**Product**
A hotel delivery robot: it drives itself through corridors and lifts, and brings one order in a closed, lit cargo bay to a guest's door.

**Who and why**
- Hotels short of night staff. They buy from a specialist maker's dealers, whose technicians do all service on site.
- A middle-priced product that stands in the lobby: looks count, and so does cost.
- 1,500 a year.

**Size and load**
- At most 550 mm across and 1.1 m tall; at most 65 kg empty.
- Payload 10 kg; takes a parcel 220 wide, 230 deep and 220 mm high.
- Goods lie at least 500 mm above the floor.

**Driving**
- 1.2 m/s; turns on the spot.
- Floor steps of 15 mm and ramps of 1 in 12, loaded.
- Stops within 0.6 m if power fails, and stays put on a ramp.
- 7 hours on a charge.
- Staff can push it by hand with the power off.

**Guests**
- The bay stays shut on the way and opens by itself within 3 s. Its door presses on a hand with at most 25 N.
- Withstands 100 N from a hand on its top, and doesn't fall when pushed with 50 N at 900 mm, from any side.
- A spilt half-litre drink must not reach the electrics.
- Emergency stop to ISO 13850, good for a 250 N blow.

**Fits the existing dock**
- Two contacts on the robot's centre line, 115 and 142 mm above the floor, each through an opening 36 by 7.5 mm.
- Infrared beacons at 91 and 172 mm.

**Service**
- A dealer changes the battery on the standing robot with hand tools.

**Maker**
- An assembler of service robots with a small metal shop.
- Few moulds can be paid for at this volume, and assembly is by hand, without lifting gear.

## Design

**What the brief comes to**

Loaded, the robot weighs 62 + 10 = 72 kg. A 1 in 12 ramp pulls it back with 72 × 9.81 × 0.083 = 59 N. Pushes at 900 mm matter more: the base may be only 550 mm wide, so stability settles the running gear. Heights below are from the floor.

**1. A round base that turns within its own width**

Two driven wheels on the middle axis let a round body turn on the spot without sweeping a corner into a wall. The skirt is 500 mm across. The heavier electronics and the 6 kg battery lie low, and the bay sits above them. Under the battery, a sawn steel bar of 120 × 50 mm, 150 mm long, lies on the floor plate as 7 kg of ballast against pushes.

**2. Keeping the tyres on an uneven floor**

- Drive wheels fixed rigidly between two casters fail at a lift: when the front caster stands on a 15 mm step, the middle of the robot rises 7.5 mm and the tyres hang free.
- Separate sprung arms keep contact, but with both casters on the centre line the body would sway sideways.
- So both wheels trail on one stiff swing arm, pivoted 140 mm ahead of their axle. Five degrees each way give 140 × sin 5° = 12 mm at the tyres.

Two springs of 15.4 N/mm are squeezed from 80 to 69.2 mm, 166 N each. At levers of 105 and 140 mm they put 2 × 166 × 105 / 140 = 249 N on the tyres; the arm and wheels bring this to about 320 N. The casters carry the rest. Two oil dampers steady the arm, and rubber ends its travel.

**3. Drive and brakes**

Hub motors need no gearbox or chain. Two at 8.5 N m on tyres of 70 mm radius push with 2 × 8.5 / 0.07 = 243 N, against 59 N on the ramp. Each has a spring-applied brake of 4 N m. Together they hold 114 N, and stop 72 kg at 1.6 m/s², which is 0.45 m from full speed on the level. A pull knob lifts both brakes by cable, so the robot can be pushed without power.

**4. A door that needs no room outside**

- A hinged leaf for this 266 mm opening would swing into the guest.
- A leaf that drops would need a straight slot, but its shoulder curves inward over the bay and can't follow one.
- A leaf that turns about the body's axis stays inside the outline. It runs at radius 201, with 2 mm to the surround outside it and 2.7 mm to the liner's sill inside.

An aluminium arm carries the leaf on a hub with two 6002 bearings. A tongue ties the leaf's top to an acetal pivot on the same axis, because the arm alone would let it lean into the cap. A worm gear motor drives the hub through a 24 to 96 tooth belt. The worm holds the door shut, so there is no latch. Limited to 0.64 A, the motor gives 3.2 N m at the hub. That is 16 N at the leaf's skin, and 21 N at the inner corner of its shoulder, 155 mm from the axis.

**5. A frame of flat plates**

Floor plate, deck, cover plate and shelf are 4 mm steel, one diameter of thread for M4, so most units screw straight into them. Turned spacers and sawn profile posts part them. Laser cutting needs no tool at 1,500 a year. Wheel carriers and pivot posts need true bores, so they are milled.

**6. Skin: moulds for shape and looks**

Painted ABS covers the body; visor and cap are PC-ABS. Walls are 3.5 mm on the large white shells and 3 mm on most others. The skirt's two halves are one moulding, turned round, so one mould makes both. The rear half's dock slots are shut with blanks, and its round holes serve two range sensors for reversing. The light band is opal polycarbonate, the door leaf smoked polycarbonate. Screws at the side seams hide under taped strips.

**7. Spills**

The bay liner is a tub that is closed for 50 mm up to its sill, with sealing washers under its screws. What runs into the door's channel falls into a soft gutter and leaves by a tube of 8 mm bore through the floor plate.

**8. Seeing, and being stopped**

A 270 degree laser scanner looks out of a slot from 270 to 314 mm. A depth camera looks 35 degrees down, and four ultrasonic transducers cover glass. The stop is a red 30 mm mushroom on a yellow plate, 29.5 mm proud of the cover round it. It sits under the door at 440 mm: from 522 mm up the leaf turns close behind the rear panel and leaves no depth for a switch. Only the right side cover, away from which the leaf opens, has that depth.

**Bought in**

Hub motors, casters, dampers, battery, computers, wheel driver, contactor, sensors, screen, bearings, belt and pulleys.

**Cables**

- Battery to fuse block, contactor and wheel driver: single cores of 6 mm², behind the pack's 60 A fuse and, from the block on, a 40 A fuse.
- Wheel leads and brake cables have free bows that follow the swing arm.
- The trunk rises at the front, outside the door's sweep.
- Dock contacts and skirt sensors are fixed to the chassis, so a skirt half comes off with no lead to unplug.

**Order of assembly**

1. Build the swing arm with posts, dampers and motors; screw both casters, the ballast and then the arm to the floor plate.
2. Stand the springs on the arm. Fit out the deck and lower it; its weight closes the springs' last 2 mm.
3. Cable the deck, then add the cover plate with light band and lower posts.
4. Add the shelf with door motor, gutter, belt and door, then the bay.
5. Stand the upper posts, set the door's upper pivot, and add head and face.
6. Fit the rear panel and front shell, the battery, then the skirt.

**Service**

- Battery: four skirt screws, two strap screws and a plug; the pack slides out over the rear caster.
- Head: lifts off whole after two screws, reached through the open door and the bay's roof.
- Door belt: with the shim under the axle drawn out, a new belt passes beneath it.

**Check against the brief**

- Width and height: met, 500 mm across the skirt, 502 mm over the charging contacts, and just under 980 mm tall. The contact edge below may stand out 25 mm at most.
- Mass: not shown yet. The estimate is 62 kg with the ballast; the additions below may weigh 3 kg at most, and must be drawn and weighed with the rest.
- Payload and parcel: met. Between its feet, 180 mm apart, 10 kg bend a 180 mm wide strip of the liner's 3 mm floor with 98 × 180 / 8 / 270 = 8 MPa, where ABS yields at about 40. The mouth is 246 mm wide and about 250 high; a 220 mm wide parcel has 260 mm of depth.
- Height of goods: met, 572 mm.
- Speed and turning on the spot: met; 982 degrees a second at 70 mm radius is 1.2 m/s.
- Ramp: met for thrust and holding; it needs a grip of 59 / 320 = 0.18, or 75 × 9.81 × 0.083 / 320 = 0.19 with 3 kg of additions, plus rolling drag.
- 15 mm step: the travel suffices. The grip needed from standstill is estimated at 0.46 loaded, of which the ballast costs 0.08, and near 0.5 with 3 kg of additions, going forward with a caster at the edge; to be tested. With the tyres there it is √(70² − 55²) / 55 = 0.79, so they must meet it rolling. Missed in reverse: steps over 10 mm must be taken forward. Will the buyer allow that? If not, it needs larger caster wheels.
- Stopping: on the level 0.45 m, or 1.2² × 75 / (2 × 114) = 0.47 m with 3 kg of additions, plus reaction time; to be tested. Braking unloads the trailing tyres, so it needs a grip of 114 / (320 − 114 × 58 / 140) = 0.42. Down the ramp only 114 − 59 = 55 N are left, and from full speed it would take 1.2² × 72 / (2 × 55) = 0.94 m. So the computer must be programmed to slow to 0.6 m/s before each ramp on its map, and to hold that all the way down: with 3 kg of additions, 0.6² × 75 / (2 × 53) = 0.25 m plus reaction time, which leaves room for weak brakes; to be tested.
- Running time: by estimate 24 × 30 / 90 = 8 h with a new pack, but missed at 6.4 h once it has aged to 80%. It needs a larger pack or a lower draw than 90 W, which is itself to be measured.
- Pushing by hand: possible by layout, as the release lifts both brakes and the hub motors have no gears to drag; the force it takes is to be measured.
- Door: time met, 88 / 36 = 2.4 s; steady force met, 21 N; the knock before the motor reverses is to be tested. The worm keeps it shut.
- Hand on top: the cap's lip is estimated to sink 1.9 mm, of the 2.3 it has over the door; to be tested.
- Push of 50 N: to be tested. The line from a caster to a tyre can pass within 112 mm of the axis. The robot nods by up to 5 degrees, until the swing arm meets its stop. If the mass centre lies on the axis, at an estimated 265 mm, that moves it 265 × sin 5° = 23 mm, and 18 mm nearer the line. A diagonal push then tips the empty robot at about 62 × 9.81 × (112 − 18) / 900 = 64 N. Without the ballast the centre would lie at 290 mm, and 55 × 9.81 × (112 − 20) / 900 = 55 N would do: too close to 50 for an estimate.
- Spill: to be tested.
- Emergency stop: colours met, the 250 N blow to be tested. Height missed: 440 mm, where ISO 13850 gives 600 mm as the lowest for a hand. It must move to the right side cover, above 600 mm and clear of the leaf, on a bracket that takes the blow. The stop loop's performance level, for which the standard asks at least c, must still be worked out.
- Dock: met, slots and receivers at the given heights.
- Battery change: met by the layout.
- Hand assembly: met by estimate; the heaviest lift, the deck with its units, is about 9 kg. The finished robot is too heavy to lift and must roll off its stand over a ramp.
- Few moulds: missed. Skin, bay and gutter need 15, though the skirt's serves twice. Will the buyer pay for 15, or take a plainer skin?
- Cost: not costed; pieces, moulds and assembly must be priced before release.

**Trade-offs**

- About 45 N at 900 mm already lifts the empty robot's rear caster, and it nods. Less preload in the springs would cost traction.
- Backing over 10 mm loaded wants a short run-up on any floor; without the ballast it would only on polished stone. This stays open.
- Ramps are to be taken down at half speed, if the buyer agrees.

One thing can't stay. There is no bumper, and no drop sensor but the depth camera. Behind, only two range sensors watch. A contact edge round the skirt, clear of the dock, must trip the stop loop, which brings a lead to each half, and range sensors must spot stairs both ways from beyond the stopping distance.

The contact edge, the stair sensors and the higher stop aren't in the model that follows yet. I hold back its release for these three, for the tests, sums and changes named above, and for the buyer's answers on moulds, reversing and ramps.

design.py (build123d, millimetres) builds the pieces and their assembly, and ends with product, the parts list, where each made piece names the folder of its shop programs. Its other words: bodies: what moves as one, the first standing still; joins: how the copies of a body hold; joints: a tree, each at 0 in the pose drawn; holds_by: the pair that keeps a setting, or hand, or load; loose: taken away before the rest moves; stops: copies that meet at the end of a range; loops: pins that close a linkage; couples: gears, screws, belts and cables; rolls: how it runs on the floor; springs: their two ends; cables: drawn only; order: each copy with the way it comes from, and how far; show: about six seconds of the product at work; along: threaded on before the wire is fixed; carries: the load of its use; yearly: how many are made in a year; spec: the ratings, loads, sizes and flows of such a product; drives: what moves each axis; tools: tool points with their payload. Part 1 of 4:

FILE: design.py
"""Hotel delivery robot: a round differential-drive base, a lit cargo bay, and a door that turns about the body's axis. Front is -y."""
import math
from functools import cache

from build123d import *


# ---- Skin
WALL, MANTLE_WALL = 3, 3.5  # mouldings, and the large white shells
ROOT = WALL / 2  # the radius in the inside corners between their walls
SEAM = 0.25  # half the gap between two covers
GLUE = 0.05  # room for adhesive
FAR = 300  # beyond the skin
SKIRT_Z0, SKIRT_Z1 = 38, 230
SKIRT = [(230, SKIRT_Z0), (238, 56), (246, 100), (250, 170), (246, SKIRT_Z1)]  # radius, height
SKIRT_LAPS, LAP_STAGGER = [(230, 62), (239.5, 138), (238, 214)], 3  # x of the inner edge, and z, of the fingers across the skirt's seams
LAP_L, LAP_TIP, LAP_W, LAP_T, LAP_RUN, LAP_PLAY, LAP_DRAFT = 12, 3, 11, 1.5, 70, 0.2, 0.55  # a finger, and the run of its rib into the wall
BAND_R0, BAND_Z0, BAND_R1, BAND_Z1 = 245.5, 231, 240, 253
BAND_LIP = [(236, 0), (234.7, 6), (233.2, 6), (233, 0)]  # radius, height: it stands 0.5 behind the foot of the body shells
BODY_Z0 = 253.5
BODY = [(240, BODY_Z0), (218.5, 400), (212, 560), (210, 950)]  # two arcs, then a line
CORE_R = 206  # visor, cap and shield lie on this cylinder, inside the white mantle
SLOPE = 14  # the top falls to the rear
TOP_Z, CAP_SEAM_Z, MANTLE_Z = 928, 888, 879  # heights of the three sloping edges, on the axis
COLLAR = [(-80, 899), (-102, 903), (-122, 897), (-142, 879), (-158, 852), (-170, 820), (-179, 793), (-189, 768), (-200, 752), (-218, 737)]  # y, z
SHIELD = [(228, 344), (209, 408), (192, 452), (171, 512), (158, 590), (153, 700), (151, 795)]  # y, z
SURROUND, JAMB_X = [(0, 394), (48, 408), (94, 450), (133, 512), (150, 590), (154, 700)], 133  # x, z of its rim behind the mantle
WING_TOP_Y, WING_EDGE = 118, 1.5  # where the wing's rounded corner meets its top edge; the blend of that edge
SILL_Z = 620
SLOT_Z0, SLOT_Z1, SLOT_Y, SLOT_DRAFT = 270, 314, -32, 0.7  # scanner slot; SLOT_Y is the centre of its round end
SLOT_Z, SLOT_R = (SLOT_Z0 + SLOT_Z1) / 2, (SLOT_Z1 - SLOT_Z0) / 2
SLOT_ROOT = 1  # inside the shell, round the slot: a larger radius would sink the face that shows
SHOULDER_EDGE = 2.5
GATE_LAND_Y = -227  # a small flat for the sprue on the edge over the slot
STRIP_W, STRIP_L, STRIP_T, STRIP_Z = 38, 372, 2, 592
CONTACT_ZS, CONTACT_SLOT = (115, 142), (36, 7.5)
BEACON_ZS, BEACON_D = (91, 172), 8
SONAR_XS, SONAR_Z, SONAR_D, SONAR_HOLE, SONAR_FIELD = (-44, -19, 19, 44), 793, 16, 14, 0.6
RECESS_Y, RECESS_Z0, RECESS_Z1, RECESS_FLOOR = -166, 846, 870, 38  # back wall of the camera recess, slope of its floor
RECESS_BACK_W, RECESS_FRONT_W, RECESS_LEAN, RECESS_BLEND = 128, 162, 7, 3
ROOF_NOTCH, ROOF_NOTCH_AT = (9, 6, 1.2), (50, 907)  # over each end of the camera's window: width, height, depth; x, z
CAMERA_TILT, CAMERA_UP, CAMERA = 35, 24, (99, 23, 20)  # looks down; distance up the roof; width, height, depth
VISOR_Y, VISOR_LAP = -72, 14  # the visor ends behind the collar
CAP_TOP_R, CAP_EDGE, CAP_LAP, CAP_LEG_Z = 199, 5, 22, 775
CAP_SEAT_YS, CAP_SEAT_Z = (60, 96), 838  # where the cap's rim stands on the side covers
DISH_Z, DISH_SLOPE, DISH_R, DISH_Y, DISH_BLEND, DISH_H, DISH_SPREAD = 923, 11.5, 172, -122, 8, 16, 20
PLINTH_Y, PLINTH_Z, PLINTH_SLOPE, PLINTH, PLINTH_H, PLINTH_SPREAD = -84, 955, 10, (196, 140), 24, 9
SCREEN_WINDOW, SCREEN = (160, 100), (170, 110, 8)
SPEAKER_X, SPEAKER_Y, GRILLE_PITCH, GRILLE_D, GRILLE = 134, -62, 6, 2, (5, 14)
GRILLE_OPEN_R, DIMPLE = 15.5, 1  # only the holes inside the speaker's gasket go through; the others are dimples
MIC_Y, MIC_R, PINHOLE = 70, 31, (-102, 45)
MIC_AT = (0, MIC_Y + 2)  # the same place, down the dish's slope
CAP_MOUTH = [(0, 140), (40, 135), (66, 123), (84, 115), (104, 122), (123, 139), (136, 160)]  # x, y
DOOR_R, DOOR_HALF, DOOR_TURN = 201, 46, 88
DOOR_Z0, DOOR_KNEE_Z, DOOR_SLOPE, DOOR_KNEE, DOOR_INNER_Y = 522, 883, 4.5, 38, CAP_MOUTH[3][1] - 8
TONGUE = [(12, 0), (30, DOOR_INNER_Y), (26, DOOR_INNER_Y + 15)]  # x, y; it ties the leaf's top to the upper pivot
POCKET_Z0, POCKET_ZM, POCKET_Z1, POCKET_X, POCKET_TOP_X = 414, 450, 466, 72, 52  # the dark insert under the door
POCKET_Y = 172  # floor of the switch pocket behind it
LID_PROUD = 0.5
LID_DEPTH, LID_RIM, LID_PLAY = 14, 2, 0.5  # the insert's rim slides into the pocket
LID_SOCKET_Y, LID_SOCKET_T, LID_GRIP = 197, 1.5, 0.4  # its socket is stretched over the stop button's boss: mouth, wall, interference
STOP_HEAD_D, STOP_HEAD_H, STOP_H = 30, 15, 31  # the stop button's red mushroom, and its crown over the legend plate
LEGEND_D, LEGEND_T, PANEL_HOLE = 40, 1, 16.2  # the yellow legend plate behind the mushroom; the panel hole of 16 mm switches
STOP_BOSS_Y, STOP_BOSS_D, STOP_BOSS_DRAFT, STOP_BOSS_LEAD = 204, 41, 0.6, 0.5  # a hollow boss carries both out through the insert
STOP_RIB_R, STOP_RIB = 21, (3, 1.5)  # four ribs along the boss, on whose ends the insert's socket seats: radius of their middles; width, thickness
STOP_Y = STOP_BOSS_Y + LEGEND_T

# ---- Screws
CLEAR = {3: 3.4, 4: 4.5, 5: 5.5, 6: 6.6}
BOSS_D, PILOT_D, LEAF_PILOT_D = 7.5, 2.7, 3  # for 3.5 mm thread-forming screws; the door leaf's polycarbonate takes the wider pilot

# ---- Base
PLATE_T = 4  # floor plate, deck, cover plate, shelf and bay plate: one diameter of thread for M4
FLOOR_Z, FLOOR_R = SKIRT_Z0 + WALL, 224
FLOOR_TOP = FLOOR_Z + PLATE_T
EDGE_BREAK = 0.3  # on both sides of the floor plate's outline and wide holes, which a hand meets under the skirt; it is cut, but not drawn
DECK_Z, DECK_R = 159, 238
DECK_TOP = DECK_Z + PLATE_T
COVER_R = 230
COVER_TOP = BAND_Z1 - WALL
COVER_Z = COVER_TOP - PLATE_T
SKIRT_SCREW, SKIRT_END_SCREW, SKIRT_TAB_T = (138, 163), (200, 85), 2.6  # the skirt's tabs under the floor plate
FLOOR_Y = SKIRT_SCREW[1] + 8
END_NOTCH = (SKIRT_END_SCREW[0] - 12, SKIRT_END_SCREW[1] + 8)  # inside corner of the floor plate's notch for the root of a skirt's end tab
BAND_IN_R, BAND_SCREW_R = 212, 221
SHOULDER_BOSSES = [(-185, -60), (-70, -185), (70, -185), (185, -60)]
LIDAR_Y, LIDAR_Z, LIDAR_W, LIDAR_BASE_H, LIDAR_H = -178, 226, 60, 48, 86

# ---- Frame
POST = 20
POST_FACE_Y = SLOT_Y + SLOT_R + 4
SIDE_POST_X = 185
SHELF_TOP, SHELF_R = 490, 200
SHELF_Z = SHELF_TOP - PLATE_T
RAIL_X, RAIL_LEAN, RAIL_T, RAIL_W, RAIL_TOP, RAIL_SCREW_Y = 208.2, 0.3, 3, 28, 762, 8
FRONT_SCREW_ZS, REAR_SCREW_ZS, WING_SCREW_ZS = (575, 645, 750), (575, 608), (645, 750)
MAST_TOP, HEAD_T = 904, 3
HEAD_Z = MAST_TOP + HEAD_T  # the head plate lies on the pivot plate
HEAD_TOP = HEAD_Z + HEAD_T
HEAD_SCREWS, ACCESS_D = [(-84, -86), (84, -86)], 10  # reached from the open bay, through its roof
TAIL, TAIL_GAP = [(160, 60), (136, 104), (45, 118)], 0.3  # x, and y down the slope: the head plate's tail backs the cap as far as the door's mouth
CAP_BOSSES = [(-181, 8), (181, 8), (-113, -100), (113, -100)]
VISOR_BOSSES, VISOR_BOSS_Y = [(-120, 862), (120, 862), (-113, 825), (113, 825)], -148  # x, z
STOP_AT, POWER_AT, RELEASE_AT, POCKET_SCREWS = (0, 440), (33, 445), (-33, 445), [(-53, 449), (53, 449)]  # x, z
DOOR_BOSSES, DOOR_BOSS_Y = [(-68, 533), (68, 533), (-40, 546), (40, 546)], 174  # x, z

# ---- Bay
BAY_Z0, BAY_Z1, BAY_X, BAY_Y, BAY_R, BAY_CORNER, BAY_DRAFT = 567, 870, 131, -110, 192, 28, 0.6  # outside of the liner at its floor
BAY_FEET, BAY_FOOT_H, SEAL_D, SEAL_T = [(-90, -70), (90, -70), (-90, 110), (90, 110)], 7, 10, 2
BAY_SPRUE_AT, BAY_SPRUE_D, BAY_SPRUE_HOLE = (0, -18), 4.5, 12  # the sprue's stub under the floor hangs free over a hole in the bay plate
BAY_MOUTH = (BAY_X - 8, BAY_X - 4)  # half its width, at the sill and far above
SILL_LIP_R, SILL_LIP_X = 195.3, 114  # the inner lip of the door's channel
BAY_PLATE_Z = BAY_Z0 - BAY_FOOT_H - PLATE_T
BAY_SPACERS = [(-135, 60), (-120, -85), (60, -105)]  # outside the door arm's sweep
GUTTER_RS, GUTTER_TOP, GUTTER_Y, GUTTER_T = (184, SHELF_R), 512, 122, 2  # under the door's channel
GUTTER_FALL, GUTTER_LIP, GUTTER_SQUEEZE = 0.5, (7, 4), 0.4  # degrees to the drain; how far the lip flares and rises
DRAIN_AT, DRAIN_D, DRAIN_BORE, DRAIN_SOCKET = (-129, 143), 10, 8, 12
MAT_T, ROOF_Y, LAMP_Y, LAMP_L, LAMP_HOLE = 2, 100, -60, 160, (-96, -60)

# ---- Wheels and suspension
# The frame stands on both casters. Both drive wheels trail on one swing arm, which two preloaded springs press on the floor with 320 N and two
# dampers steady. The arm is stiff in torsion, so the body can't sway sideways.
WHEEL_R, WHEEL_W, WHEEL_X = 70, 45, 190
SHAFT_D, SHAFT_FLATS, SHAFT_BORE, SHAFT_END_X, BRAKE_D, BRAKE_L = 15, 12, 7.5, 108, 60, 21  # the hub motor's shaft and brake
BRAKE_X = WHEEL_X - WHEEL_W / 2 - 0.5 - BRAKE_L  # its inboard face carries the hand release
LEVER_R, LEVER_T, CABLE_STOP_Z, RELEASE_TRAVEL, RELEASE_DEPTH, RELEASE_STEM = 50, 3, 32, 10, 40, 20
LEVER_X, LEVER_TURN = BRAKE_X - 0.5 - LEVER_T / 2, math.degrees(RELEASE_TRAVEL / LEVER_R)
SWING_Y, SWING_Z, SWING, PIN_D, PIN_L = -140, 58, 5, 12, 55
CARRIER_X, CARRIER_W, CARRIER_H, CLAMP_GAP = 125, 30, 24, 0.3
CARRIER_YS, LUG_Y, LUG_Z = (SWING_Y - 12, 20), SWING_Y + 12, SWING_Z - 11  # the lug hangs down to the pivot
CARRIER_Z = WHEEL_R - SHAFT_FLATS / 2 + CLAMP_GAP
CARRIER_TOP = CARRIER_Z + CARRIER_H
TIE_BAR, TIE_BAR_Y, TIE_SCREW, TIE_THREAD = (272, 30, 20), -100, 8, 17
SHAFT_SLOT, CLAMP_L, CLAMP_T, CLAMP_SCREWS, CLAMP_THREAD = SHAFT_D + 0.2, 38, 8, (8, 12.5), 14
BUSH_D, BUSH_L, BUSH_FLANGE, BUSH_FLANGE_D, END_PLAY, LEAD_IN = 14, 12, 1, 20, 0.5, 0.5
PEDESTAL, PEDESTAL_L, PEDESTAL_SCREW, PEDESTAL_BORE = 20, 35, 12, PIN_D - 0.02  # the two posts into which the pivot pins (m6) are pressed
PEDESTAL_X = CARRIER_X + CARRIER_W / 2 + BUSH_FLANGE + END_PLAY + PEDESTAL / 2
SPRING_Y, SPRING_D, SPRING_WIRE, SPRING_COILS, SPRING_FREE = -35, 29, 3.5, 6, 80
BUFFER_D, BUFFER_TIP, BUFFER_H, BUFFER_STUD = 20, 13, 30, 15  # one in each end of a spring: they centre it, and meet at the end of its travel
DROOP_STOP, DROOP_STOP_Y = (15, 12.6, 10, 10), -39  # diameters at foot and tip, height, stud
DAMPER_EYES, DAMPER_D, DAMPER_ROD, DAMPER_BODY, DAMPER_END = [(SWING_Y, 128), (-45, 80)], 15, 6, 45, 24  # y, z on the post and on the carrier
EYE_D, EYE_PIN, EYE_W, EYE_SCREW, EYE_THREAD, EYE_SLOT, EYE_SLOT_Z = 14, 8, 10, 6, 11, 24, 124  # the eyes turn on shoulder screws ISO 7379
DAMPER_X, DAMPER_L = CARRIER_X + (CARRIER_W + EYE_W) / 2, math.dist(*DAMPER_EYES)
EYE_SEAT_X = DAMPER_X + EYE_W / 2 - PEDESTAL_X  # the floor of the post's slot, from its middle
CASTER_Y, CASTER_H, CASTER_R, CASTER_W, CASTER_TRAIL, CASTER_HOLES, CASTER_PLATE_T = 160, 95, 37.5, 40, 18, 25, 3
SWIVEL_R, BRIDGE_T, BRIDGE_W, BRIDGE_XS, BRIDGE_SCREWS, BRIDGE_SCREWS_Y = 62, 5, 68, (65, 100), (88, 14), 149
SPACER_D, END_THREAD, DECK_SPACER, COVER_SPACER = 14, 15, (150, 125), (175, 100)
BALLAST, BALLAST_SCREWS = (120, 150, 50), (40, 55)  # on the floor plate, clear of the wheels' leads, the tie bar and the battery tray

# ---- Supply and electronics
BATTERY, BATTERY_Y, BATTERY_PLUG_AT = (210, 262, 53), 56, (84, 41)  # the plug is on its rear face: x, height
BATTERY_PLUG, BATTERY_SOCKET, PLUG_GRIP = (36, 18, 22), (28, 12, 10), 0.05
PAD, PAD_YS, PAD_GAP = (180, 20, 6), (-18, 150), 4  # foam, squeezed by a third
TRAY_T, TRAY_X, TRAY_FLANGE_X, TRAY_SCREW_X, TRAY_SCREW_YS, TRAY_STOP = 1.5, 106, 123, 116, (40, 105, 170), (150, 22)
BATTERY_Z = DECK_Z - PAD_GAP - BATTERY[2]  # it hangs under the deck, and slides out over the rear caster
SPRING_L = DECK_Z - TRAY_T - CARRIER_TOP  # on a level floor
STRAP_Y = BATTERY_Y + BATTERY[1] / 2 + PAD_GAP
STRAP_Z, STRAP_W, STRAP_X, STRAP_SCREW_X, CLINCH_HOLE = 119, 24, 128, 119, 5.4
BLOCK, BLOCK_CORNER, BLOCK_AT, BLOCK_SCREW, BLOCK_PILOTS = (30, 25, 54), 2, (-52, -216), 7, (11, 14)  # insulating block of the charging contacts
CONTACT_T, CONTACT_W, CONTACT_NOSE, CONTACT_Y, CONTACT_SCREW, CONTACT_PRELOAD = 0.8, 5.5, 26, -252, 6, 3  # the preload is in degrees
BLADE_W, BLADE_L, BLADE_Z = 6.3, 12, 9  # a 6.3 x 0.8 blade to DIN 46244 for the charge lead
BRACKET_T, LIDAR_FEET, LIDAR_SCREWS = 2, (50, 18), (22, 20)
EAR_T = 3  # mounting flange of the boxed units
# Boxed units: length, width, height, and the half spacings of their screws
COMPUTER, COMPUTER_AT = (150, 110, 45, (81, 40)), (0, -78)
DRIVER, DRIVER_AT = (130, 97, 31, (71, 30)), (0, 152)
CONTACTOR, CONTACTOR_AT = (44, 44, 42, (28, 0)), (196, -32)
FUSE, FUSE_AT = (60, 36, 24, (36, 0)), (196, 46)
IMU, IMU_AT = (32, 24, 12, (21, 0)), (0, 0)
TABLET, TABLET_AT = (96, 64, 17, (54, 22)), (0, PLINTH_Y)
RADIO, RADIO_AT = (44, 30, 7, (27, 0)), (140, -55)
SONAR_BOX, SONAR_BOX_Z = (76, 32, 14, (43, 0)), 752
FAN, FAN_H, FAN_HOLES, FAN_AT = 60, 15, 25, (-140, 55)
BOARD_T, STANDOFF_H, BOARD_EDGE, BOARD_CORNER = 1.6, 8, 4.5, 3
POWER_BOARD, POWER_BOARD_AT, POWER_BOARD_PROP_X = (190, 76), (0, 58), -6
DOOR_BOARD, DOOR_BOARD_AT = (110, 64), (-35, -84)
POWER_PLUGS = {"battery": (78, 29), "charge": (58, 29), "button": (44, 30), "stop": (26, 31), "contactor": (10, 31), "fan": (-16, 31),
               "left brake": (-27, 31), "right brake": (-37, 31), "release": (-50, 31), "driver": (-64, 31), "rear": (-78, 31),
               "computer": (78, -29), "trunk": (54, -31), "head": (34, -31), "scanner": (14, -31), "control": (-24, -31), "dock": (-70, -31)}
DOOR_PLUGS = {"motor": (-32, 25), "shut": (-11, 25), "open": (4, 25), "trunk": (32, 25), "band": (-30, -25), "lamp": (-12, -25), "sonar": (32, -25)}
# Sockets of the bought units: the face, the place on it, and the plug that sits there (width, height, length)
TOP, UNDER, FRONT, REAR, LEFT, RIGHT = (0, 0, 1), (0, 0, -1), (0, -1, 0), (0, 1, 0), (1, 0, 0), (-1, 0, 0)
DATA_PLUG, BLOCK_PLUG, STUD_BOOT, SMALL_PLUG, FINE_PLUG = (14, 12, 30), (14, 10, 12), (10, 10, 8), (10, 6, 6), (6, 3, 4)
SOCKETS = {
    "computer": {"scanner": (RIGHT, -25.5, 0, DATA_PLUG), "head": (RIGHT, -8.5, 0, DATA_PLUG), "camera": (RIGHT, 8.5, 0, DATA_PLUG),
                 "inertial": (RIGHT, 25.5, 0, DATA_PLUG), "power": (LEFT, -25.5, 0, BLOCK_PLUG), "control": (LEFT, -8.5, 0, BLOCK_PLUG),
                 "driver": (LEFT, 8.5, 0, BLOCK_PLUG), "battery": (LEFT, 25.5, 0, BLOCK_PLUG)},
    "driver": {"left": (TOP, 54, -38, BLOCK_PLUG), "plus": (TOP, 32, -38, STUD_BOOT), "minus": (TOP, 14, -38, STUD_BOOT),
               "bus": (TOP, -8, -38, BLOCK_PLUG), "logic": (TOP, -30, -38, BLOCK_PLUG), "right": (TOP, -54, -38, BLOCK_PLUG)},
    "contactor": {"in": (TOP, 10, -10, STUD_BOOT), "out": (TOP, 10, 10, STUD_BOOT), "coil": (TOP, -12, 10, SMALL_PLUG)},
    "fuse": {"plus in": (TOP, 22, -10, STUD_BOOT), "minus in": (TOP, 22, 10, STUD_BOOT), "logic": (TOP, 0, 0, BLOCK_PLUG),
             "plus out": (TOP, -22, -10, STUD_BOOT), "minus out": (TOP, -22, 10, STUD_BOOT)},
    "inertial": {"usb": (TOP, 0, 0, SMALL_PLUG)},
    "scanner": {"data": (REAR, -14, 14, BLOCK_PLUG), "power": (REAR, 14, 14, BLOCK_PLUG)},
    "tablet": {"power": (FRONT, 25, 0, SMALL_PLUG), "data": (FRONT, -19, 0, SMALL_PLUG), "screen": (REAR, 0, 0, FINE_PLUG),
               "microphones": (REAR, 12, 4, FINE_PLUG), "left radio": (REAR, 26, 4, FINE_PLUG), "right radio": (REAR, -26, 4, FINE_PLUG),
               "left speaker": (REAR, 38, 0, FINE_PLUG), "right speaker": (REAR, -38, 0, FINE_PLUG)},
    "radio": {"usb": (REAR, 0, 0, FINE_PLUG)},
    "sonar": {"bus": (FRONT, 0, 0, SMALL_PLUG), **{k: (REAR, x, 0, FINE_PLUG) for k, x in enumerate((-33, -14, 14, 33))}},
}
GROMMET_HOLE, GROMMET_BORE = 25, 19  # the widest plug passes
DECK_GROMMETS = {"battery": (143, 156), "left": (142, 62), "right": (-142, 62), "charge": (-104, -178)}  # none over the battery's way
SHELF_GROMMETS, MOTOR_GROMMET = [(-22, -135), (22, -135)], (-108, -56)
HATCH, HATCH_Y, HATCH_R, HATCH_RIM = (200, 116), 70, 15, 8  # in the cover plate, over the plugs of power board and wheel driver
SENSOR, SENSOR_LENS, SENSOR_SCREW = (22, 22), (6, 10), (7, 22)  # a skirt sensor's case; diameter and length of its lens tube; its screws from the lens
SENSOR_ZS = (DECK_TOP - BEACON_ZS[1], CASTER_H - BEACON_ZS[0])  # its faces from the lens's axis: it stands on the deck, or hangs under a caster bridge

# ---- Upper frame and door drive
POST_SLOT, POST_LIP, POST_SLOT_DEPTH, POST_CORE, POST_THREAD = 6.2, 1.8, 6, 4.2, 16  # 20 x 20 profile, slot 6
LOWER_POSTS = [(s * x, y) for s in (-1, 1) for x, y in ((SIDE_POST_X, POST_FACE_Y + POST / 2), (125, 125))]
MAST_X, MAST_Y = 60, -135
RAIL_FOOT_X, RAIL_FOOT_SCREW = 158, (168, -4)
HANGER_SCREWS = [(-40, 151), (40, 151)]
CAMERA_BRACKET_T, CAMERA_BRACKET_ZS, CAMERA_SCREW_X = 3, (688, 712), 22.5
BEARING_BORE, BEARING_D, BEARING_W = 15, 32, 9  # 6002
AXLE_D, AXLE_FOOT_D, AXLE_FOOT_H, CIRCLIP_GROOVE = BEARING_BORE - 0.01, 20, 3, (14.3, 1.1)  # g6 for the standing rings; DIN 471 15 x 1
AXLE_Z = SHELF_TOP + PLATE_T  # on its shim
HUB_Z = AXLE_Z + AXLE_FOOT_H
PIVOT_D, PIVOT_HOLE, PIVOT_L, PIVOT_THREAD, PIVOT_NOSE = 10, 10.2, 22, 14, 3
PIVOT_FLANGE, PIVOT_WASHER = (16, 2), (15, 5.3, 2)
HUB_D, HUB_H, HUB_LIP, HUB_LIP_D, HUB_FLANGE_D, HUB_FLANGE_ZS, HUB_SCREW_R = 40, 34, 2, 28.5, 64, (13, 19), 26
BEARING_ZS = (HUB_Z, HUB_Z + HUB_H - HUB_LIP - BEARING_W)
SLEEVE_D, SLEEVE_BORE, SLEEVE_L = BEARING_D - 0.2, 28, BEARING_ZS[1] - BEARING_ZS[0] - BEARING_W
SPACER_RING, HUB_PILOT_D, HUB_BORE = (19, BEARING_BORE + 0.2), HUB_D - 0.05, BEARING_D - 0.02  # the bore is N7
AXLE_L, CIRCLIP_Z = BAY_PLATE_Z - AXLE_Z, BEARING_ZS[1] + BEARING_W
ARM_Z, ARM_T, ARM_HUB_R, ARM_X, ARM_KNEE_Y, ARM_TOP = HUB_Z + HUB_FLANGE_ZS[1], 3, 34, 80, 140, 554
BELT_PITCH, BELT_TEETH, BELT_W, BELT_Z, SMALL_TEETH, LARGE_TEETH = 3, 128, 9, 504, 24, 96  # HTD 3M
MOTOR_HOLES, SET_SCREW_Z = [(x, y) for x in (-15, 15) for y in (-13, 35)], -9.5
STOP_SLEEVE_D, STOP_SLEEVE_L = 20, 40
DOOR_STOP, DOOR_SWITCH, SWITCH_SCREW = (ARM_X + STOP_SLEEVE_D / 2, 144), (74, 100), 9
MOTOR_END_Y, MOTOR_DROP, STOP_TRAVEL, SONAR_L, TRANSDUCER_D = 102, 16.5, 4, 10, 10
BEACON_YS, BLANK_YS = (-244, -249), (244.7, 246.6)  # faces of the skirt's sensors, and backs of its slot blanks


# ================================================================ Helpers
UP = (Align.CENTER, Align.CENTER, Align.MIN)
DOWN = (Align.CENTER, Align.CENTER, Align.MAX)


def tan(angle):
    return math.tan(math.radians(angle))


def polar(radius, angle):
    return radius * math.cos(math.radians(angle)), radius * math.sin(math.radians(angle))


def four(x, y, about=(0, 0)):
    """The corners of a rectangle."""
    return [(about[0] + i * x, about[1] + j * y) for i in (-1, 1) for j in (-1, 1)]


def facing_front(y):
    """The plane at y: its x and y are the product's x and z, and its normal points forward."""
    return Plane.XZ.offset(-y)


def sloping(z, slope=SLOPE, y=0):
    """A plane through (0, y, z) that falls to the rear."""
    return Plane((0, y, z), x_dir=(1, 0, 0), z_dir=(0, tan(slope), 1))


def on_slope(z, y):
    return y, z - y * tan(SLOPE)


def rods(plane, points, d, length, draft=0, mode=Mode.ADD):
    """Round bosses that rise from a plane and widen by the draft; or, subtracted, holes."""
    with Locations(*[plane.location * Pos(*p) for p in points]):
        if draft:
            Cone(d / 2, d / 2 + length * tan(draft), length, align=UP, mode=mode)
        else:
            Cylinder(d / 2, length, align=UP, mode=mode)


def holes(points, d, depth, plane=Plane.XY):
    rods(plane, points, d, depth, mode=Mode.SUBTRACT)


def half_section(points):
    """A polygon of radii and heights, to be revolved about z."""
    with BuildSketch(Plane.XZ) as section:
        with BuildLine():
            Polyline(*points, close=True)
        make_face()
    return section.sketch


def rounded_cut(solid, tool, radius):
    """A solid less a tool, rounded where the two meet."""
    with BuildPart() as rest:
        add(solid)
        add(tool, mode=Mode.SUBTRACT)
        fillet(rest.edges(Select.NEW), radius)
    return rest.part


def skirt_body(inset):
    """The solid of revolution inside the skirt."""
    points = [(r - inset, z) for r, z in SKIRT]
    with BuildPart() as solid:
        with BuildSketch(Plane.XZ):
            with BuildLine():
                Spline(*points)
                Polyline(points[-1], (0, SKIRT_Z1), (0, SKIRT_Z0), points[0])
            make_face()
        revolve(axis=Axis.Z)
    return solid.part


def body(inset):
    """The solid of revolution inside the mantle: a slight cone that flares to the base."""
    foot, flare, waist, top = [(r - inset, z) for r, z in BODY]
    with BuildPart() as solid:
        with BuildSketch(Plane.XZ):
            with BuildLine():
                cone = Line(top, waist)
                upper = TangentArc(waist, flare, tangent=cone % 1)
                TangentArc(flare, foot, tangent=upper % 1)
                Polyline(foot, (0, foot[1]), (0, top[1]), top)
            make_face()
        revolve(axis=Axis.Z)
    return solid.part


def bosses(plane, points, length, within):
    """Screw bosses that run from a plane into a wall."""
    with BuildPart() as solid:
        rods(plane, points, BOSS_D, length, draft=0.6)
        add(within, mode=Mode.INTERSECT)
    return solid.part


def pilots(plane, points, length, within, diameter=PILOT_D):
    """Their holes, cored down to the wall."""
    with BuildPart() as solid:
        rods(plane, points, diameter, length)
        add(within, mode=Mode.INTERSECT)
    return solid.part


def core(inset):
    return Solid.make_cylinder(CORE_R - inset, 1000)


def skin_x(y, z):
    """Half the width of the mantle's cone at y and z."""
    (r0, z0), (r1, z1) = BODY[2:]
    return math.sqrt((r0 + (r1 - r0) * (z - z0) / (z1 - z0)) ** 2 - y ** 2)


def seam_screws(side, y, heights):
    """Places of the countersunk screws under a side strip; z points out."""
    return [Plane((side * round(skin_x(y, z) - 0.3, 1), y, z), z_dir=(side, 0, 0)).location for z in heights]


def seam_pads(sides, way, heights):
    """Flat seats for the seam rails on a cover's inside."""
    with BuildPart() as pads:
        for side in sides:
            with Locations(*[Location((side * (RAIL_X - (z - SHELF_TOP) * tan(RAIL_LEAN)), way * RAIL_W / 2, z),
                                      (0, -side * RAIL_LEAN, side * way * 0.55)) for z in heights]):
                Box(10, 40, 14, align=(Align.MIN if side > 0 else Align.MAX, Align.CENTER, Align.CENTER))
        split(bisect_by=Plane((0, way * SEAM, 0), z_dir=(0, way, 0)))
        add(body(WALL / 2), mode=Mode.INTERSECT)
    return pads.part


def seam_holes(sides, way, heights):
    """Countersunk for ISO 10642 M3."""
    with BuildPart() as tool:
        revolve(half_section([(0, 1.5), (4.86, 1.5), (CLEAR[3] / 2, -1.66), (CLEAR[3] / 2, -8), (0, -8)]), Axis.Z)
    return [p * Rot(0, 0, 40) * tool.part for s in sides for p in seam_screws(s, way * RAIL_SCREW_Y, heights)]


# ================================================================ Skin
def skirt_screws():
    return four(*SKIRT_SCREW) + four(*SKIRT_END_SCREW)


def make_skirt_half():
    """The front half; the rear one is the same piece, turned round."""
    with BuildPart() as skirt:
        add(skirt_body(0))
        add(skirt_body(WALL), mode=Mode.SUBTRACT)
        split(bisect_by=facing_front(-SEAM))
        add(skirt_tabs())
        add(skirt_laps())
        with BuildSketch(Plane.XY.offset(SKIRT_Z0)):  # the tabs are forks that slide onto their screws
            with Locations(*[(x, y + 6) for x, y in skirt_screws() if y < 0]):
                SlotCenterToCenter(13, 4.8, rotation=90)
        extrude(amount=WALL, mode=Mode.SUBTRACT)
        with BuildSketch(facing_front(-FLOOR_R)):
            with Locations(*[(0, z) for z in CONTACT_ZS]):
                SlotOverall(*CONTACT_SLOT)
            with Locations(*[(0, z) for z in BEACON_ZS]):
                Circle(BEACON_D / 2)
        extrude(amount=40, mode=Mode.SUBTRACT)
    return skirt.part


def skirt_tabs():
    """Tabs under the floor plate, and ledges that take the deck's rim between them"""
    x, y = SKIRT_SCREW
    ledge = [(-y - 12, 24, WALL - 0.8), (-y - 62, 26, WALL + 0.4)]  # y, width, thickness
    shapes = [(x, DECK_Z - 1.8, ledge), (x, DECK_TOP + 1.8, ledge)]
    for (x, y), edge in ((SKIRT_SCREW, FLOOR_Y), (SKIRT_END_SCREW, END_NOTCH[1])):
        tab = [(6 - y, 18, SKIRT_TAB_T), (-edge, 18.5, SKIRT_TAB_T), (-edge - 40, 20, SKIRT_TAB_T + 0.9)]
        shapes.append((x, FLOOR_Z - SKIRT_TAB_T / 2, tab))
    with BuildPart() as tabs:
        for side in (-1, 1):
            for middle, z, rows in shapes:
                for at, width, thickness in rows:
                    with BuildSketch(facing_front(at)):
                        with Locations((side * middle, z)):
                            Rectangle(width, thickness)
                loft(ruled=True)
        add(skirt_body(WALL / 2), mode=Mode.INTERSECT)
    return tabs.part


def skirt_laps():
    """Ribs that run on past the seam as fingers behind the other half's wall. The two ends' are staggered, so the halves interlock"""
    with BuildPart() as laps:
        for side in (-1, 1):
            for x, z in SKIRT_LAPS:
                for y, width in ((LAP_L, LAP_TIP), (-SEAM, LAP_W), (-LAP_RUN, LAP_W)):
                    draft = (LAP_L - y) * tan(LAP_DRAFT)
                    with BuildSketch(facing_front(y)):
                        with Locations((side * (x - draft + width / 2), z + side * LAP_STAGGER)):
                            Rectangle(width, LAP_T + 2 * draft)
                loft(ruled=True)
        add(skirt_body(WALL / 2).split(facing_front(-SEAM)) + skirt_body(WALL + LAP_PLAY), mode=Mode.INTERSECT)
    return laps.part


def make_slot_blank():
    """Shuts a contact slot of the rear skirt half."""
    with BuildPart() as blank:
        with BuildSketch():
            SlotOverall(CONTACT_SLOT[0] - 4 * GLUE, CONTACT_SLOT[1] - 4 * GLUE)
        extrude(amount=WALL)
    return blank.part


def band_screws():
    return [polar(BAND_SCREW_R, 30 + 60 * k) for k in (0, 1, 2, 3, 5)]


def make_light_band():
    lip = [(r, BAND_Z1 + rise) for r, rise in BAND_LIP]
    with BuildPart() as band:
        revolve(half_section([(BAND_R0, BAND_Z0), (BAND_R1, BAND_Z1), *lip, (BAND_IN_R, BAND_Z1), (BAND_IN_R, COVER_TOP),
                              (BAND_R1 - 2.3, COVER_TOP), (BAND_R0 - WALL, BAND_Z0)]), Axis.Z)
        fillet(band.edges().filter_by(GeomType.CIRCLE).group_by(Axis.Z)[1].sort_by(SortBy.RADIUS)[-1], ROOT)
        holes(band_screws(), CLEAR[5], WALL, Plane.XY.offset(COVER_TOP))  # wide, for the scatter of the shrinkage
    return band.part


def shoulder_body(inset, edge):
    with BuildPart() as solid:
        add(body(inset))
        split(bisect_by=Plane.XY.offset(SLOT_Z0 - inset), keep=Keep.BOTTOM)
        fillet(solid.edges().group_by(Axis.Z)[-1], edge)
    return solid.part


def make_shoulder():
    """The floor of the scanner slot."""
    under = Plane.XY.offset(SLOT_Z0 - WALL)
    with BuildPart() as shoulder:
        add(shoulder_body(0, SHOULDER_EDGE))
        add(shoulder_body(WALL, ROOT), mode=Mode.SUBTRACT)
        split(bisect_by=facing_front(SLOT_Y - 2 * SEAM))
        rods(Plane.XY.offset(COVER_TOP), SHOULDER_BOSSES, BOSS_D, SLOT_Z0 - WALL - COVER_TOP, draft=0.6)
        holes(SHOULDER_BOSSES, PILOT_D, SLOT_Z0 - WALL - COVER_TOP, Plane.XY.offset(COVER_TOP))
        with BuildSketch(under):
            with Locations((0, LIDAR_Y)):
                RectangleRounded(LIDAR_W + 2, LIDAR_W + 2, 5)
        extrude(amount=WALL, mode=Mode.SUBTRACT)
    return shoulder.part


def scanner_slot(grow):
    """The slot, right across the body."""
    r = SLOT_R + grow
    with BuildPart() as slot:
        with BuildSketch(Plane.YZ):
            with BuildLine():
                ThreePointArc((SLOT_Y, SLOT_Z - r), (SLOT_Y + r, SLOT_Z), (SLOT_Y, SLOT_Z + r))
                Polyline((SLOT_Y, SLOT_Z + r), (SLOT_Y - FAR, SLOT_Z + r + FAR * tan(SLOT_DRAFT)), (SLOT_Y - FAR, SLOT_Z - r), (SLOT_Y, SLOT_Z - r))
            make_face()
        extrude(amount=FAR, both=True)
    return slot.part


def front_moulding():
    top, collar = on_slope(MANTLE_Z, -SEAM), [on_slope(MANTLE_Z, COLLAR[0][0]), *COLLAR[1:]]
    screws = [(s * SIDE_POST_X, SLOT_Z) for s in (-1, 1)]
    with BuildPart() as shell:
        with BuildSketch(Plane.YZ):
            with BuildLine():
                Spline(*collar, tangents=[(-1, tan(SLOPE)), (-1, -0.7)])
                Polyline(collar[-1], (GATE_LAND_Y, collar[-1][1]), (GATE_LAND_Y, SLOT_Z), (SLOT_Y, SLOT_Z), (SLOT_Y, 0), (-SEAM, 0), top, collar[0])
            make_face()
        extrude(amount=FAR, both=True)
        add(body(0), mode=Mode.INTERSECT)
        add(scanner_slot(0), mode=Mode.SUBTRACT)
        add(rounded_cut(body(MANTLE_WALL), scanner_slot(MANTLE_WALL), SLOT_ROOT), mode=Mode.SUBTRACT)
        rods(facing_front(POST_FACE_Y), screws, 11, 2.5, draft=3)  # seats on the side posts
        holes(screws, CLEAR[5], 6, facing_front(POST_FACE_Y))
        rods(facing_front(POST_FACE_Y - WALL), screws, 10, 6, draft=3, mode=Mode.SUBTRACT)
        add(seam_pads((-1, 1), -1, FRONT_SCREW_ZS))
    return shell.part


def make_front_shell():
    with BuildPart() as shell:
        add(front_moulding())
        add(seam_holes((-1, 1), -1, FRONT_SCREW_ZS), mode=Mode.SUBTRACT)
    return shell.part


def rear_mantle(inset):
    """The white mantle behind the seam, cut back in side view round door and shield."""
    edge, top = [(y - inset, z) for y, z in SHIELD], on_slope(MANTLE_Z, WING_TOP_Y)
    with BuildPart() as mantle:
        with BuildSketch(Plane.YZ):
            with BuildLine():
                cut = Spline(*edge)
                Spline(edge[-1], top, tangents=[cut % 1, (-1, tan(SLOPE))])
                Polyline(top, on_slope(MANTLE_Z, -20), (-20, 0), (FAR, 0), (FAR, edge[0][1]), edge[0])
            make_face()
        extrude(amount=FAR, both=True)
        add(body(inset), mode=Mode.INTERSECT)
    return mantle.part


def pocket(grow):
    """The switch pocket, from its floor out through the shield."""
    with BuildPart() as solid:
        for y, more in ((POCKET_Y - grow, -1), (CORE_R + 4, 0)):
            with BuildSketch(facing_front(y)) as outline:
                with BuildLine():
                    ThreePointArc((-POCKET_X, POCKET_ZM), (0, POCKET_Z0), (POCKET_X, POCKET_ZM))
                    Polyline((POCKET_X, POCKET_ZM), (POCKET_TOP_X, POCKET_Z1), (-POCKET_TOP_X, POCKET_Z1), (-POCKET_X, POCKET_ZM))
                make_face()
                fillet(outline.vertices(), 4)
                if grow + more:
                    offset(amount=grow + more)
        loft(ruled=True)
    return solid.part


def rounded_pocket(grow):
    with BuildPart() as solid:
        add(pocket(grow))
        fillet(solid.faces().sort_by(Axis.Y)[0].edges(), ROOT + grow)
    return solid.part


def stop_boss(inset):
    """The stop button's boss, from its face back through the pocket's floor."""
    with BuildPart() as solid:
        rods(facing_front(STOP_BOSS_Y - inset), [STOP_AT], STOP_BOSS_D - 2 * inset, STOP_BOSS_Y - POCKET_Y + WALL, draft=STOP_BOSS_DRAFT)
        rim = solid.faces().sort_by(Axis.Y)[-1].edges()
        if inset:
            fillet(rim, ROOT)
        else:
            chamfer(rim, STOP_BOSS_LEAD)
    return solid.part


def pocket_room(grow):
    """The pocket less that boss, rounded at the boss's foot."""
    with BuildPart() as room:
        add(rounded_pocket(grow))
        add(stop_boss(grow), mode=Mode.SUBTRACT)
        fillet(room.faces().sort_by(Axis.Y)[0].inner_wires()[0].edges(), ROOT + grow)
    return room.part


def shield_opening():
    """Where the door surround comes through the rear shell's ledge."""
    ledge = (rear_mantle(MANTLE_WALL + SEAM) & core(-SEAM)).faces().filter_by(GeomType.EXTRUSION)
    return [Solid.extrude(face, (0, 2 * MANTLE_WALL, 0)) for face in ledge]


def rear_moulding():
    with BuildPart() as shell:
        add(rear_mantle(0))
        with Locations((0, SEAM, BODY_Z0)):
            Box(2 * FAR, FAR, SILL_Z - BODY_Z0, align=(Align.CENTER, Align.MIN, Align.MIN), mode=Mode.INTERSECT)
        add(rear_mantle(MANTLE_WALL), mode=Mode.SUBTRACT)
        add(shield_opening(), mode=Mode.SUBTRACT)
        add(seam_pads((-1, 1), 1, REAR_SCREW_ZS))
    return shell.part


def make_rear_shell():
    with BuildPart() as shell:
        add(rear_moulding())
        add(seam_holes((-1, 1), 1, REAR_SCREW_ZS), mode=Mode.SUBTRACT)
    return shell.part


def surround_body(inset):
    return rear_mantle(MANTLE_WALL + GLUE + inset) + core(inset)


def make_door_surround():
    """The shield under the door, with the switch pocket and both jambs; its joggled rim lies inside rear shell and side covers."""
    top = CAP_LEG_Z - 2 * SEAM
    half = SURROUND + [(SURROUND[-1][0], top)]
    rim = [(-x, z) for x, z in half[:0:-1]] + half
    with BuildPart() as surround:
        with BuildSketch(Plane.XZ) as outline:
            with BuildLine():
                Spline(*rim)
                Polyline(rim[-1], (JAMB_X, top), (JAMB_X, SILL_Z), (-JAMB_X, SILL_Z), (-JAMB_X, top), rim[0])
            make_face()
            fillet(outline.vertices().group_by(Axis.Y)[0], 4)
        extrude(amount=-FAR)
        add(surround_body(0), mode=Mode.INTERSECT)
        add(rounded_cut(surround_body(WALL), pocket_room(WALL), ROOT), mode=Mode.SUBTRACT)
        add(pocket_room(0), mode=Mode.SUBTRACT)
        with BuildSketch(facing_front(LID_SOCKET_Y)):
            with Locations(STOP_AT), PolarLocations(STOP_RIB_R, 4, 45):
                Rectangle(*STOP_RIB)
        extrude(amount=LID_SOCKET_Y - POCKET_Y + ROOT, taper=-STOP_BOSS_DRAFT)
        fillet([e for e in surround.edges(Select.NEW) if e.center().Y < LID_SOCKET_Y - ROOT], ROOT / 2)
        holes([STOP_AT], PANEL_HOLE, WALL, facing_front(STOP_BOSS_Y))
        holes([POWER_AT, RELEASE_AT], PANEL_HOLE, WALL, facing_front(POCKET_Y))
        holes(POCKET_SCREWS, 4.8, WALL, facing_front(POCKET_Y))
    return surround.part


def cap_seat():
    """A ledge inside the side cover takes whoever leans on the cap"""
    (y0, y1), r = CAP_SEAT_YS, CORE_R - WALL
    with BuildPart() as ledge:
        revolve(half_section([(r, CAP_SEAT_Z), (r, CAP_SEAT_Z - 2), (r + 5, CAP_SEAT_Z - 2.4), (r + 5, CAP_SEAT_Z)]), Axis.Z)
        with Locations((0, y0, SILL_Z)):
            Box(FAR, y1 - y0, FAR, align=Align.MIN, mode=Mode.INTERSECT)
    return ledge.part


@cache
def make_left_wing():
    """The cover beside the door, at +x."""
    with BuildPart() as wing:
        add(rear_mantle(0))
        with Locations((0, SEAM, SILL_Z + 2 * SEAM)):
            Box(FAR, FAR, FAR, align=Align.MIN, mode=Mode.INTERSECT)
        add(body(MANTLE_WALL), mode=Mode.SUBTRACT)
        rim = wing.faces().sort_by(SortBy.AREA)[-1].edges()
        fillet([e for e in rim if e.center().Y > 2 * SEAM and e.center().Z > SILL_Z + 4 * SEAM], WING_EDGE)
        add(cap_seat())
        add(seam_pads((1,), 1, WING_SCREW_ZS))
        add(seam_holes((1,), 1, WING_SCREW_ZS), mode=Mode.SUBTRACT)
    return wing.part


def make_right_wing():
    with BuildPart() as wing:
        mirror(make_left_wing(), Plane.YZ)
    return wing.part

def make_side_strip():
    """Built on the body's front; the assembly turns it onto the seams."""
    with BuildPart() as strip:
        with BuildSketch(facing_front(0)):
            with Locations((0, STRIP_Z)):
                SlotOverall(STRIP_L, STRIP_W, rotation=90)
        extrude(amount=FAR)
        add(body(-STRIP_T), mode=Mode.INTERSECT)
        add(body(-GLUE), mode=Mode.SUBTRACT)
    return strip.part


def camera_plane():
    """The roof of the recess, at the camera's middle; its normal is the line of sight."""
    up = Vector(0, *polar(1, 90 + CAMERA_TILT))
    return Plane(Vector(0, RECESS_Y, RECESS_Z1) + up * CAMERA_UP, x_dir=(1, 0, 0), z_dir=(0, *polar(1, 180 + CAMERA_TILT)))


def recess(grow):
    depth, y = 50, RECESS_Y + grow
    z0, z1 = RECESS_Z0 - grow * tan(45 - RECESS_FLOOR / 2), RECESS_Z1 + grow * tan(CAMERA_TILT / 2)
    with BuildPart() as solid:
        for at, width in ((RECESS_Y + 5, RECESS_BACK_W), (RECESS_Y - depth, RECESS_FRONT_W)):
            with BuildSketch(facing_front(at)):
                with Locations((0, RECESS_Z1)):
                    Trapezoid(width + 2 * grow + 160 * tan(RECESS_LEAN), 160, 90 - RECESS_LEAN, rotation=180)
        loft(ruled=True)
        with BuildSketch(Plane.YZ):
            Polygon((y, z0), (y, z1), (y - depth, z1 + depth / tan(CAMERA_TILT)), (y - depth, z0 - depth * tan(RECESS_FLOOR)), align=None)
        extrude(amount=FAR, both=True, mode=Mode.INTERSECT)
        fillet([e for e in solid.edges() if e.center().Y > y - depth + 1], 2 + grow)
    return solid.part


def sonar_places():
    """The ultrasonic transducers stand square to the visor; z points out."""
    return [Rot(0, 0, math.degrees(math.asin(x / CORE_R))) * Pos(0, SONAR_FIELD - CORE_R, SONAR_Z) * Rot(90, 0, 0) for x in SONAR_XS]


def visor_moulding():
    low = [(y + VISOR_LAP, z - VISOR_LAP) for y, z in COLLAR[3:-1:2]] + [(COLLAR[-1][0], COLLAR[-1][1] - VISOR_LAP)]
    with BuildPart() as visor:
        with BuildSketch(Plane.YZ):
            with BuildLine():
                Spline(*low)
                Polyline(low[-1], on_slope(CAP_SEAM_Z - 2 * SEAM, low[-1][0]), on_slope(CAP_SEAM_Z - 2 * SEAM, VISOR_Y), (VISOR_Y, low[0][1] + VISOR_LAP), low[0])
            make_face()
        extrude(amount=FAR, both=True)
        add(core(0), mode=Mode.INTERSECT)
        add(rounded_cut(core(WALL), recess(WALL), RECESS_BLEND), mode=Mode.SUBTRACT)
        add(recess(0), mode=Mode.SUBTRACT)
        fillet(visor.faces().filter_by(lambda face: face.radius == CORE_R)[0].inner_wires().edges(), RECESS_BLEND)
        add(roof_notches(), mode=Mode.SUBTRACT)
        add(bosses(facing_front(VISOR_BOSS_Y), VISOR_BOSSES, 50, core(WALL / 2)))
        add(pilots(facing_front(VISOR_BOSS_Y), VISOR_BOSSES, 28, core(WALL + 0.5)), mode=Mode.SUBTRACT)
        add(sonar_panels(), mode=Mode.SUBTRACT)
        with BuildSketch(facing_front(RECESS_Y + WALL)):
            with Locations((0, camera_plane().origin.Z + 1)):
                RectangleRounded(CAMERA[0] - 7, 14, 5)  # the camera's window
        extrude(amount=60, mode=Mode.SUBTRACT)
    return visor.part


def make_visor():
    with BuildPart() as visor:
        add(visor_moulding())
        with Locations(*sonar_places()):
            Cylinder(SONAR_HOLE / 2, 2 * WALL, mode=Mode.SUBTRACT)
    return visor.part


def roof_notches():
    with BuildPart() as notches:
        with BuildSketch(facing_front(RECESS_Y)):
            with Locations(*pairs(ROOF_NOTCH_AT[0], ROOF_NOTCH_AT[1:])):
                RectangleRounded(*ROOF_NOTCH[:2], 1)
        extrude(amount=60)
        add(recess(ROOF_NOTCH[2]), mode=Mode.INTERSECT)
    return notches.part


def sonar_panels():
    """The shallow field round each pair of transducers."""
    a, b = SONAR_XS[2:]
    with BuildPart() as fields:
        with BuildSketch(facing_front(RECESS_Y)):
            with Locations(*[(s * (a + b) / 2, SONAR_Z) for s in (-1, 1)]):
                SlotCenterToCenter(b - a, SONAR_D + 5)
        extrude(amount=60)
        add(core(SONAR_FIELD), mode=Mode.SUBTRACT)
    return fields.part


def dish_floor(inset):
    return sloping(DISH_Z, DISH_SLOPE).offset(-inset)


def dish_flanks(inset, drop):
    """The dish's sloping sides, down to so far under its floor."""
    with BuildPart() as block:
        for rise in (-drop, DISH_H):
            spread = DISH_SPREAD * rise / DISH_H + inset / 3
            with BuildSketch(dish_floor(inset).offset(rise)) as outline:
                Circle(DISH_R + spread)
                with Locations((0, DISH_Y - spread)):
                    Rectangle(2 * FAR, FAR, align=(Align.CENTER, Align.MAX), mode=Mode.SUBTRACT)
                fillet(outline.vertices().group_by(Axis.Y)[0], 16 + spread)
        loft(ruled=True)
    return block.part


def dish(inset):
    """The hollow in the cap's top, round the screen's plinth: deepest beside it, running out toward the door."""
    with BuildPart() as hollow:
        add(dish_flanks(inset, 0))
        fillet(hollow.faces().filter_by(GeomType.PLANE).sort_by(SortBy.AREA)[-2].edges(), DISH_BLEND + inset)
        add(plinth_flanks(inset, 8), mode=Mode.SUBTRACT)
        foot = [e for e in hollow.edges(Select.NEW) if dish_floor(inset).to_local_coords(e.center()).Z < DISH_H - 1]
        fillet(foot, ROOT + inset)  # the plinth's foot
    return hollow.part


def screen_plane():
    return sloping(PLINTH_Z, PLINTH_SLOPE, PLINTH_Y)


def plinth_flanks(inset, rise):
    """The plinth's sloping sides, up to so far over its top."""
    with BuildPart() as block:
        for drop in (-rise, PLINTH_H):
            spread = PLINTH_SPREAD * drop / PLINTH_H - 0.7 * inset
            with BuildSketch(screen_plane().offset(-drop - inset)):
                RectangleRounded(PLINTH[0] + 2 * spread, PLINTH[1] + 2 * spread, 10 + spread)
        loft(ruled=True)
    return block.part


def plinth(inset):
    with BuildPart() as block:
        add(plinth_flanks(inset, 0))
        fillet(block.faces().sort_by(Axis.Z)[-1].edges(), 4.5 - inset)
    return block.part


def cap_drum(inset):
    with BuildPart() as cap:
        for z, r in ((CAP_SEAM_Z - 120 - inset, CORE_R + 1), (CAP_SEAM_Z - 1, CORE_R - 0.3), (TOP_Z - inset, CAP_TOP_R + inset / 6)):
            with BuildSketch(sloping(z)):
                Ellipse((r - inset) / math.cos(math.radians(SLOPE)), r - inset, rotation=90)  # round in plan
        loft(ruled=True)
        fillet(cap.faces().sort_by(Axis.Z)[-1].edges(), CAP_EDGE - inset)
    return cap.part


@cache
def cap_body(inset):
    with BuildPart() as cap:
        add(cap_drum(inset))
        add(plinth(inset))
        add(dish(inset), mode=Mode.SUBTRACT)
    return cap.part


@cache
def cap_hollow():
    """The cap's inside, rounded under the dish's rim"""
    with BuildPart() as hollow:
        rods(dish_floor(4 * WALL), [(0, 0)], 2 * (DISH_R + 2 * WALL), 3 * WALL)  # fills up to the dish's floor
        split(bisect_by=sloping(TOP_Z - WALL), keep=Keep.BOTTOM)
        add(rounded_cut(cap_drum(WALL), dish_flanks(WALL, 2 * WALL), WALL))
        add(plinth(WALL))
    return hollow.part


def cap_outline():
    """The cap's lower edge in side view: over the visor, behind the mantle, on its seat, then down beside the door."""
    return [on_slope(CAP_SEAM_Z, -FAR), on_slope(CAP_SEAM_Z, VISOR_Y + 1), on_slope(CAP_SEAM_Z - CAP_LAP, VISOR_Y + 4),
            on_slope(CAP_SEAM_Z - CAP_LAP, CAP_SEAT_YS[0] - 10), (CAP_SEAT_YS[0] - 4, CAP_SEAT_Z), (WING_TOP_Y - 10, CAP_SEAT_Z),
            (WING_TOP_Y + 15, CAP_LEG_Z), (FAR, CAP_LEG_Z)]


def cap_bosses():
    plate = Plane.XY.offset(HEAD_TOP)
    return bosses(plate, CAP_BOSSES, 70, cap_body(WALL / 2)) - pilots(plate, CAP_BOSSES, 28, cap_body(WALL + 0.5))


def grille(through):
    """The speaker grilles' open holes, or their dimples."""
    grid = [p.position for p in GridLocations(GRILLE_PITCH, GRILLE_PITCH, *GRILLE).local_locations]
    field = [(SPEAKER_X + p.X, SPEAKER_Y + p.Y) for p in grid if (p.length < GRILLE_OPEN_R) == through]
    return [(s * x, y) for s in (-1, 1) for x, y in field if math.hypot(x, y) < DISH_R - 3]


def cap_openings():
    """The screen's window, the speaker grilles and the microphone holes."""
    with BuildPart() as openings:
        rods(Plane.XY.offset(BAY_Z1), grille(False) + [PINHOLE], GRILLE_D, FAR)
        split(bisect_by=sloping(DISH_Z - DIMPLE, DISH_SLOPE))
        with BuildSketch(Plane.XY.offset(BAY_Z1)):
            with Locations((0, PLINTH_Y)):
                RectangleRounded(*SCREEN_WINDOW, 2)
            with Locations(*grille(True)):
                Circle(GRILLE_D / 2)
            with Locations((0, MIC_Y)):
                Circle(GRILLE_D / 2)
                with PolarLocations(MIC_R, 6, 30):
                    Circle(GRILLE_D / 2)
        extrude(amount=FAR)
        split(bisect_by=sloping(DISH_Z - 6, DISH_SLOPE))
    return openings.part


def cap_mouth():
    """The door's mouth in the cap."""
    edge = [(-x, y) for x, y in CAP_MOUTH[:0:-1]] + CAP_MOUTH
    with BuildPart() as mouth:
        with BuildSketch(Plane.XY.offset(CAP_LEG_Z - 5)):
            with BuildLine():
                Spline(*edge)
                Polyline(edge[-1], (edge[-1][0], FAR), (edge[0][0], FAR), edge[0])
            make_face()
        extrude(amount=FAR)
    return mouth.part


def make_top_cap():
    with BuildPart() as cap:
        add(cap_body(0))
        add(cap_hollow(), mode=Mode.SUBTRACT)
        with BuildSketch(Plane.YZ):
            Polygon((-FAR, 0), (FAR, 0), *cap_outline()[::-1], align=None)
        extrude(amount=FAR, both=True, mode=Mode.SUBTRACT)
        add(cap_bosses())
        add(cap_openings(), mode=Mode.SUBTRACT)
        add(cap_mouth(), mode=Mode.SUBTRACT)
    return cap.part


def door_body(inset):
    """The solid of revolution on which the door lies."""
    r, rise = DOOR_R - inset, tan(DOOR_SLOPE)
    with BuildPart() as solid:
        with BuildSketch(Plane.XZ) as section:
            Polygon((0, SHELF_TOP), (r, SHELF_TOP), (r, DOOR_KNEE_Z - inset + rise * inset), (0, DOOR_KNEE_Z - inset + rise * DOOR_R), align=None)
            fillet(section.vertices().group_by(Axis.X)[-1].sort_by(Axis.Y)[-1], DOOR_KNEE - inset)
        revolve(axis=Axis.Z)
    return solid.part


def door_outline():
    """The leaf in plan: a sector whose inner edge stays under the cap."""
    x, y = polar(DOOR_R, 90 - DOOR_HALF)
    inner = x - y + DOOR_INNER_Y
    return [(x + 10, y + 10), (x + 10, FAR), (-x - 10, FAR), (-x - 10, y + 10), (-inner, DOOR_INNER_Y), (inner, DOOR_INNER_Y)]


def tongue_plane():
    return sloping(DOOR_KNEE_Z + 0.8, DOOR_SLOPE, DOOR_R)


def door_tongue():
    with BuildPart() as tongue:
        with BuildSketch(Plane.XY.offset(BAY_Z1)):
            Polygon(*TONGUE, *[(-x, y) for x, y in TONGUE[::-1]], align=None)
            Circle(TONGUE[0][0])
        extrude(amount=FAR)
        split(bisect_by=tongue_plane(), keep=Keep.BOTTOM)
        split(bisect_by=tongue_plane().offset(-WALL))
    return tongue.part


def door_moulding():
    inside = Plane((0, DOOR_BOSS_Y, 0), x_dir=(-1, 0, 0), z_dir=(0, 1, 0))
    with BuildPart() as door:
        add(door_body(0))
        add(door_body(WALL), mode=Mode.SUBTRACT)
        with BuildSketch(Plane.XY.offset(DOOR_Z0)):
            Polygon(*door_outline(), align=None)
        extrude(amount=400, mode=Mode.INTERSECT)
        add(bosses(inside, DOOR_BOSSES, 40, door_body(WALL / 2)))
        add(pilots(inside, DOOR_BOSSES, 28, door_body(WALL + 0.5), LEAF_PILOT_D), mode=Mode.SUBTRACT)
        add(door_tongue())
    return door.part


def make_door_leaf():
    with BuildPart() as door:
        add(door_moulding())
        holes([(0, 0, BAY_Z1)], PIVOT_HOLE, FAR)
    return door.part


def lid_notch():
    """For a finger nail on each side of the stop button"""
    with BuildPart() as notch:
        rods(facing_front(CORE_R + 1), [(x, POCKET_Z1 + 10) for x, _ in (POWER_AT, RELEASE_AT)], 28, LID_DEPTH + 6, draft=3)
    return notch.part


def make_stop_cover():
    """The dark insert under the door hides power button and brake release. The stop button stands out through its open socket,
    red on yellow (ISO 13850); the insert pulls off over the mushroom."""
    mouth = Plane((0, LID_SOCKET_Y, 0), x_dir=(-1, 0, 0), z_dir=(0, 1, 0))
    with BuildPart() as cover:
        add(pocket(-LID_PLAY))
        add(core(-LID_PROUD), mode=Mode.INTERSECT)
        add(core(LID_DEPTH), mode=Mode.SUBTRACT)
        add(pocket(-LID_PLAY - LID_RIM) & core(WALL - LID_PROUD), mode=Mode.SUBTRACT)
        rods(mouth, [STOP_AT], STOP_BOSS_D - LID_GRIP + 2 * LID_SOCKET_T, STOP_BOSS_Y - LID_SOCKET_Y, draft=1)
        holes([STOP_AT], STOP_BOSS_D - LID_GRIP, LID_DEPTH, mouth)
        add(lid_notch(), mode=Mode.SUBTRACT)
    return cover.part


def bay_plan(z, inset):
    """The liner's outline at a height."""
    more = (z - BAY_Z0) * tan(BAY_DRAFT) - inset
    with BuildSketch(Plane.XY.offset(z)) as plan:
        Circle(BAY_R + more)
        with Locations((0, BAY_Y - more)):
            Rectangle(2 * (BAY_X + more), 2 * FAR, align=(Align.CENTER, Align.MIN), mode=Mode.INTERSECT)
        fillet(plan.vertices().group_by(Axis.Y)[0], BAY_CORNER + more)
        fillet(plan.vertices().group_by(Axis.Y)[-1], 12 + more)
    return plan.sketch
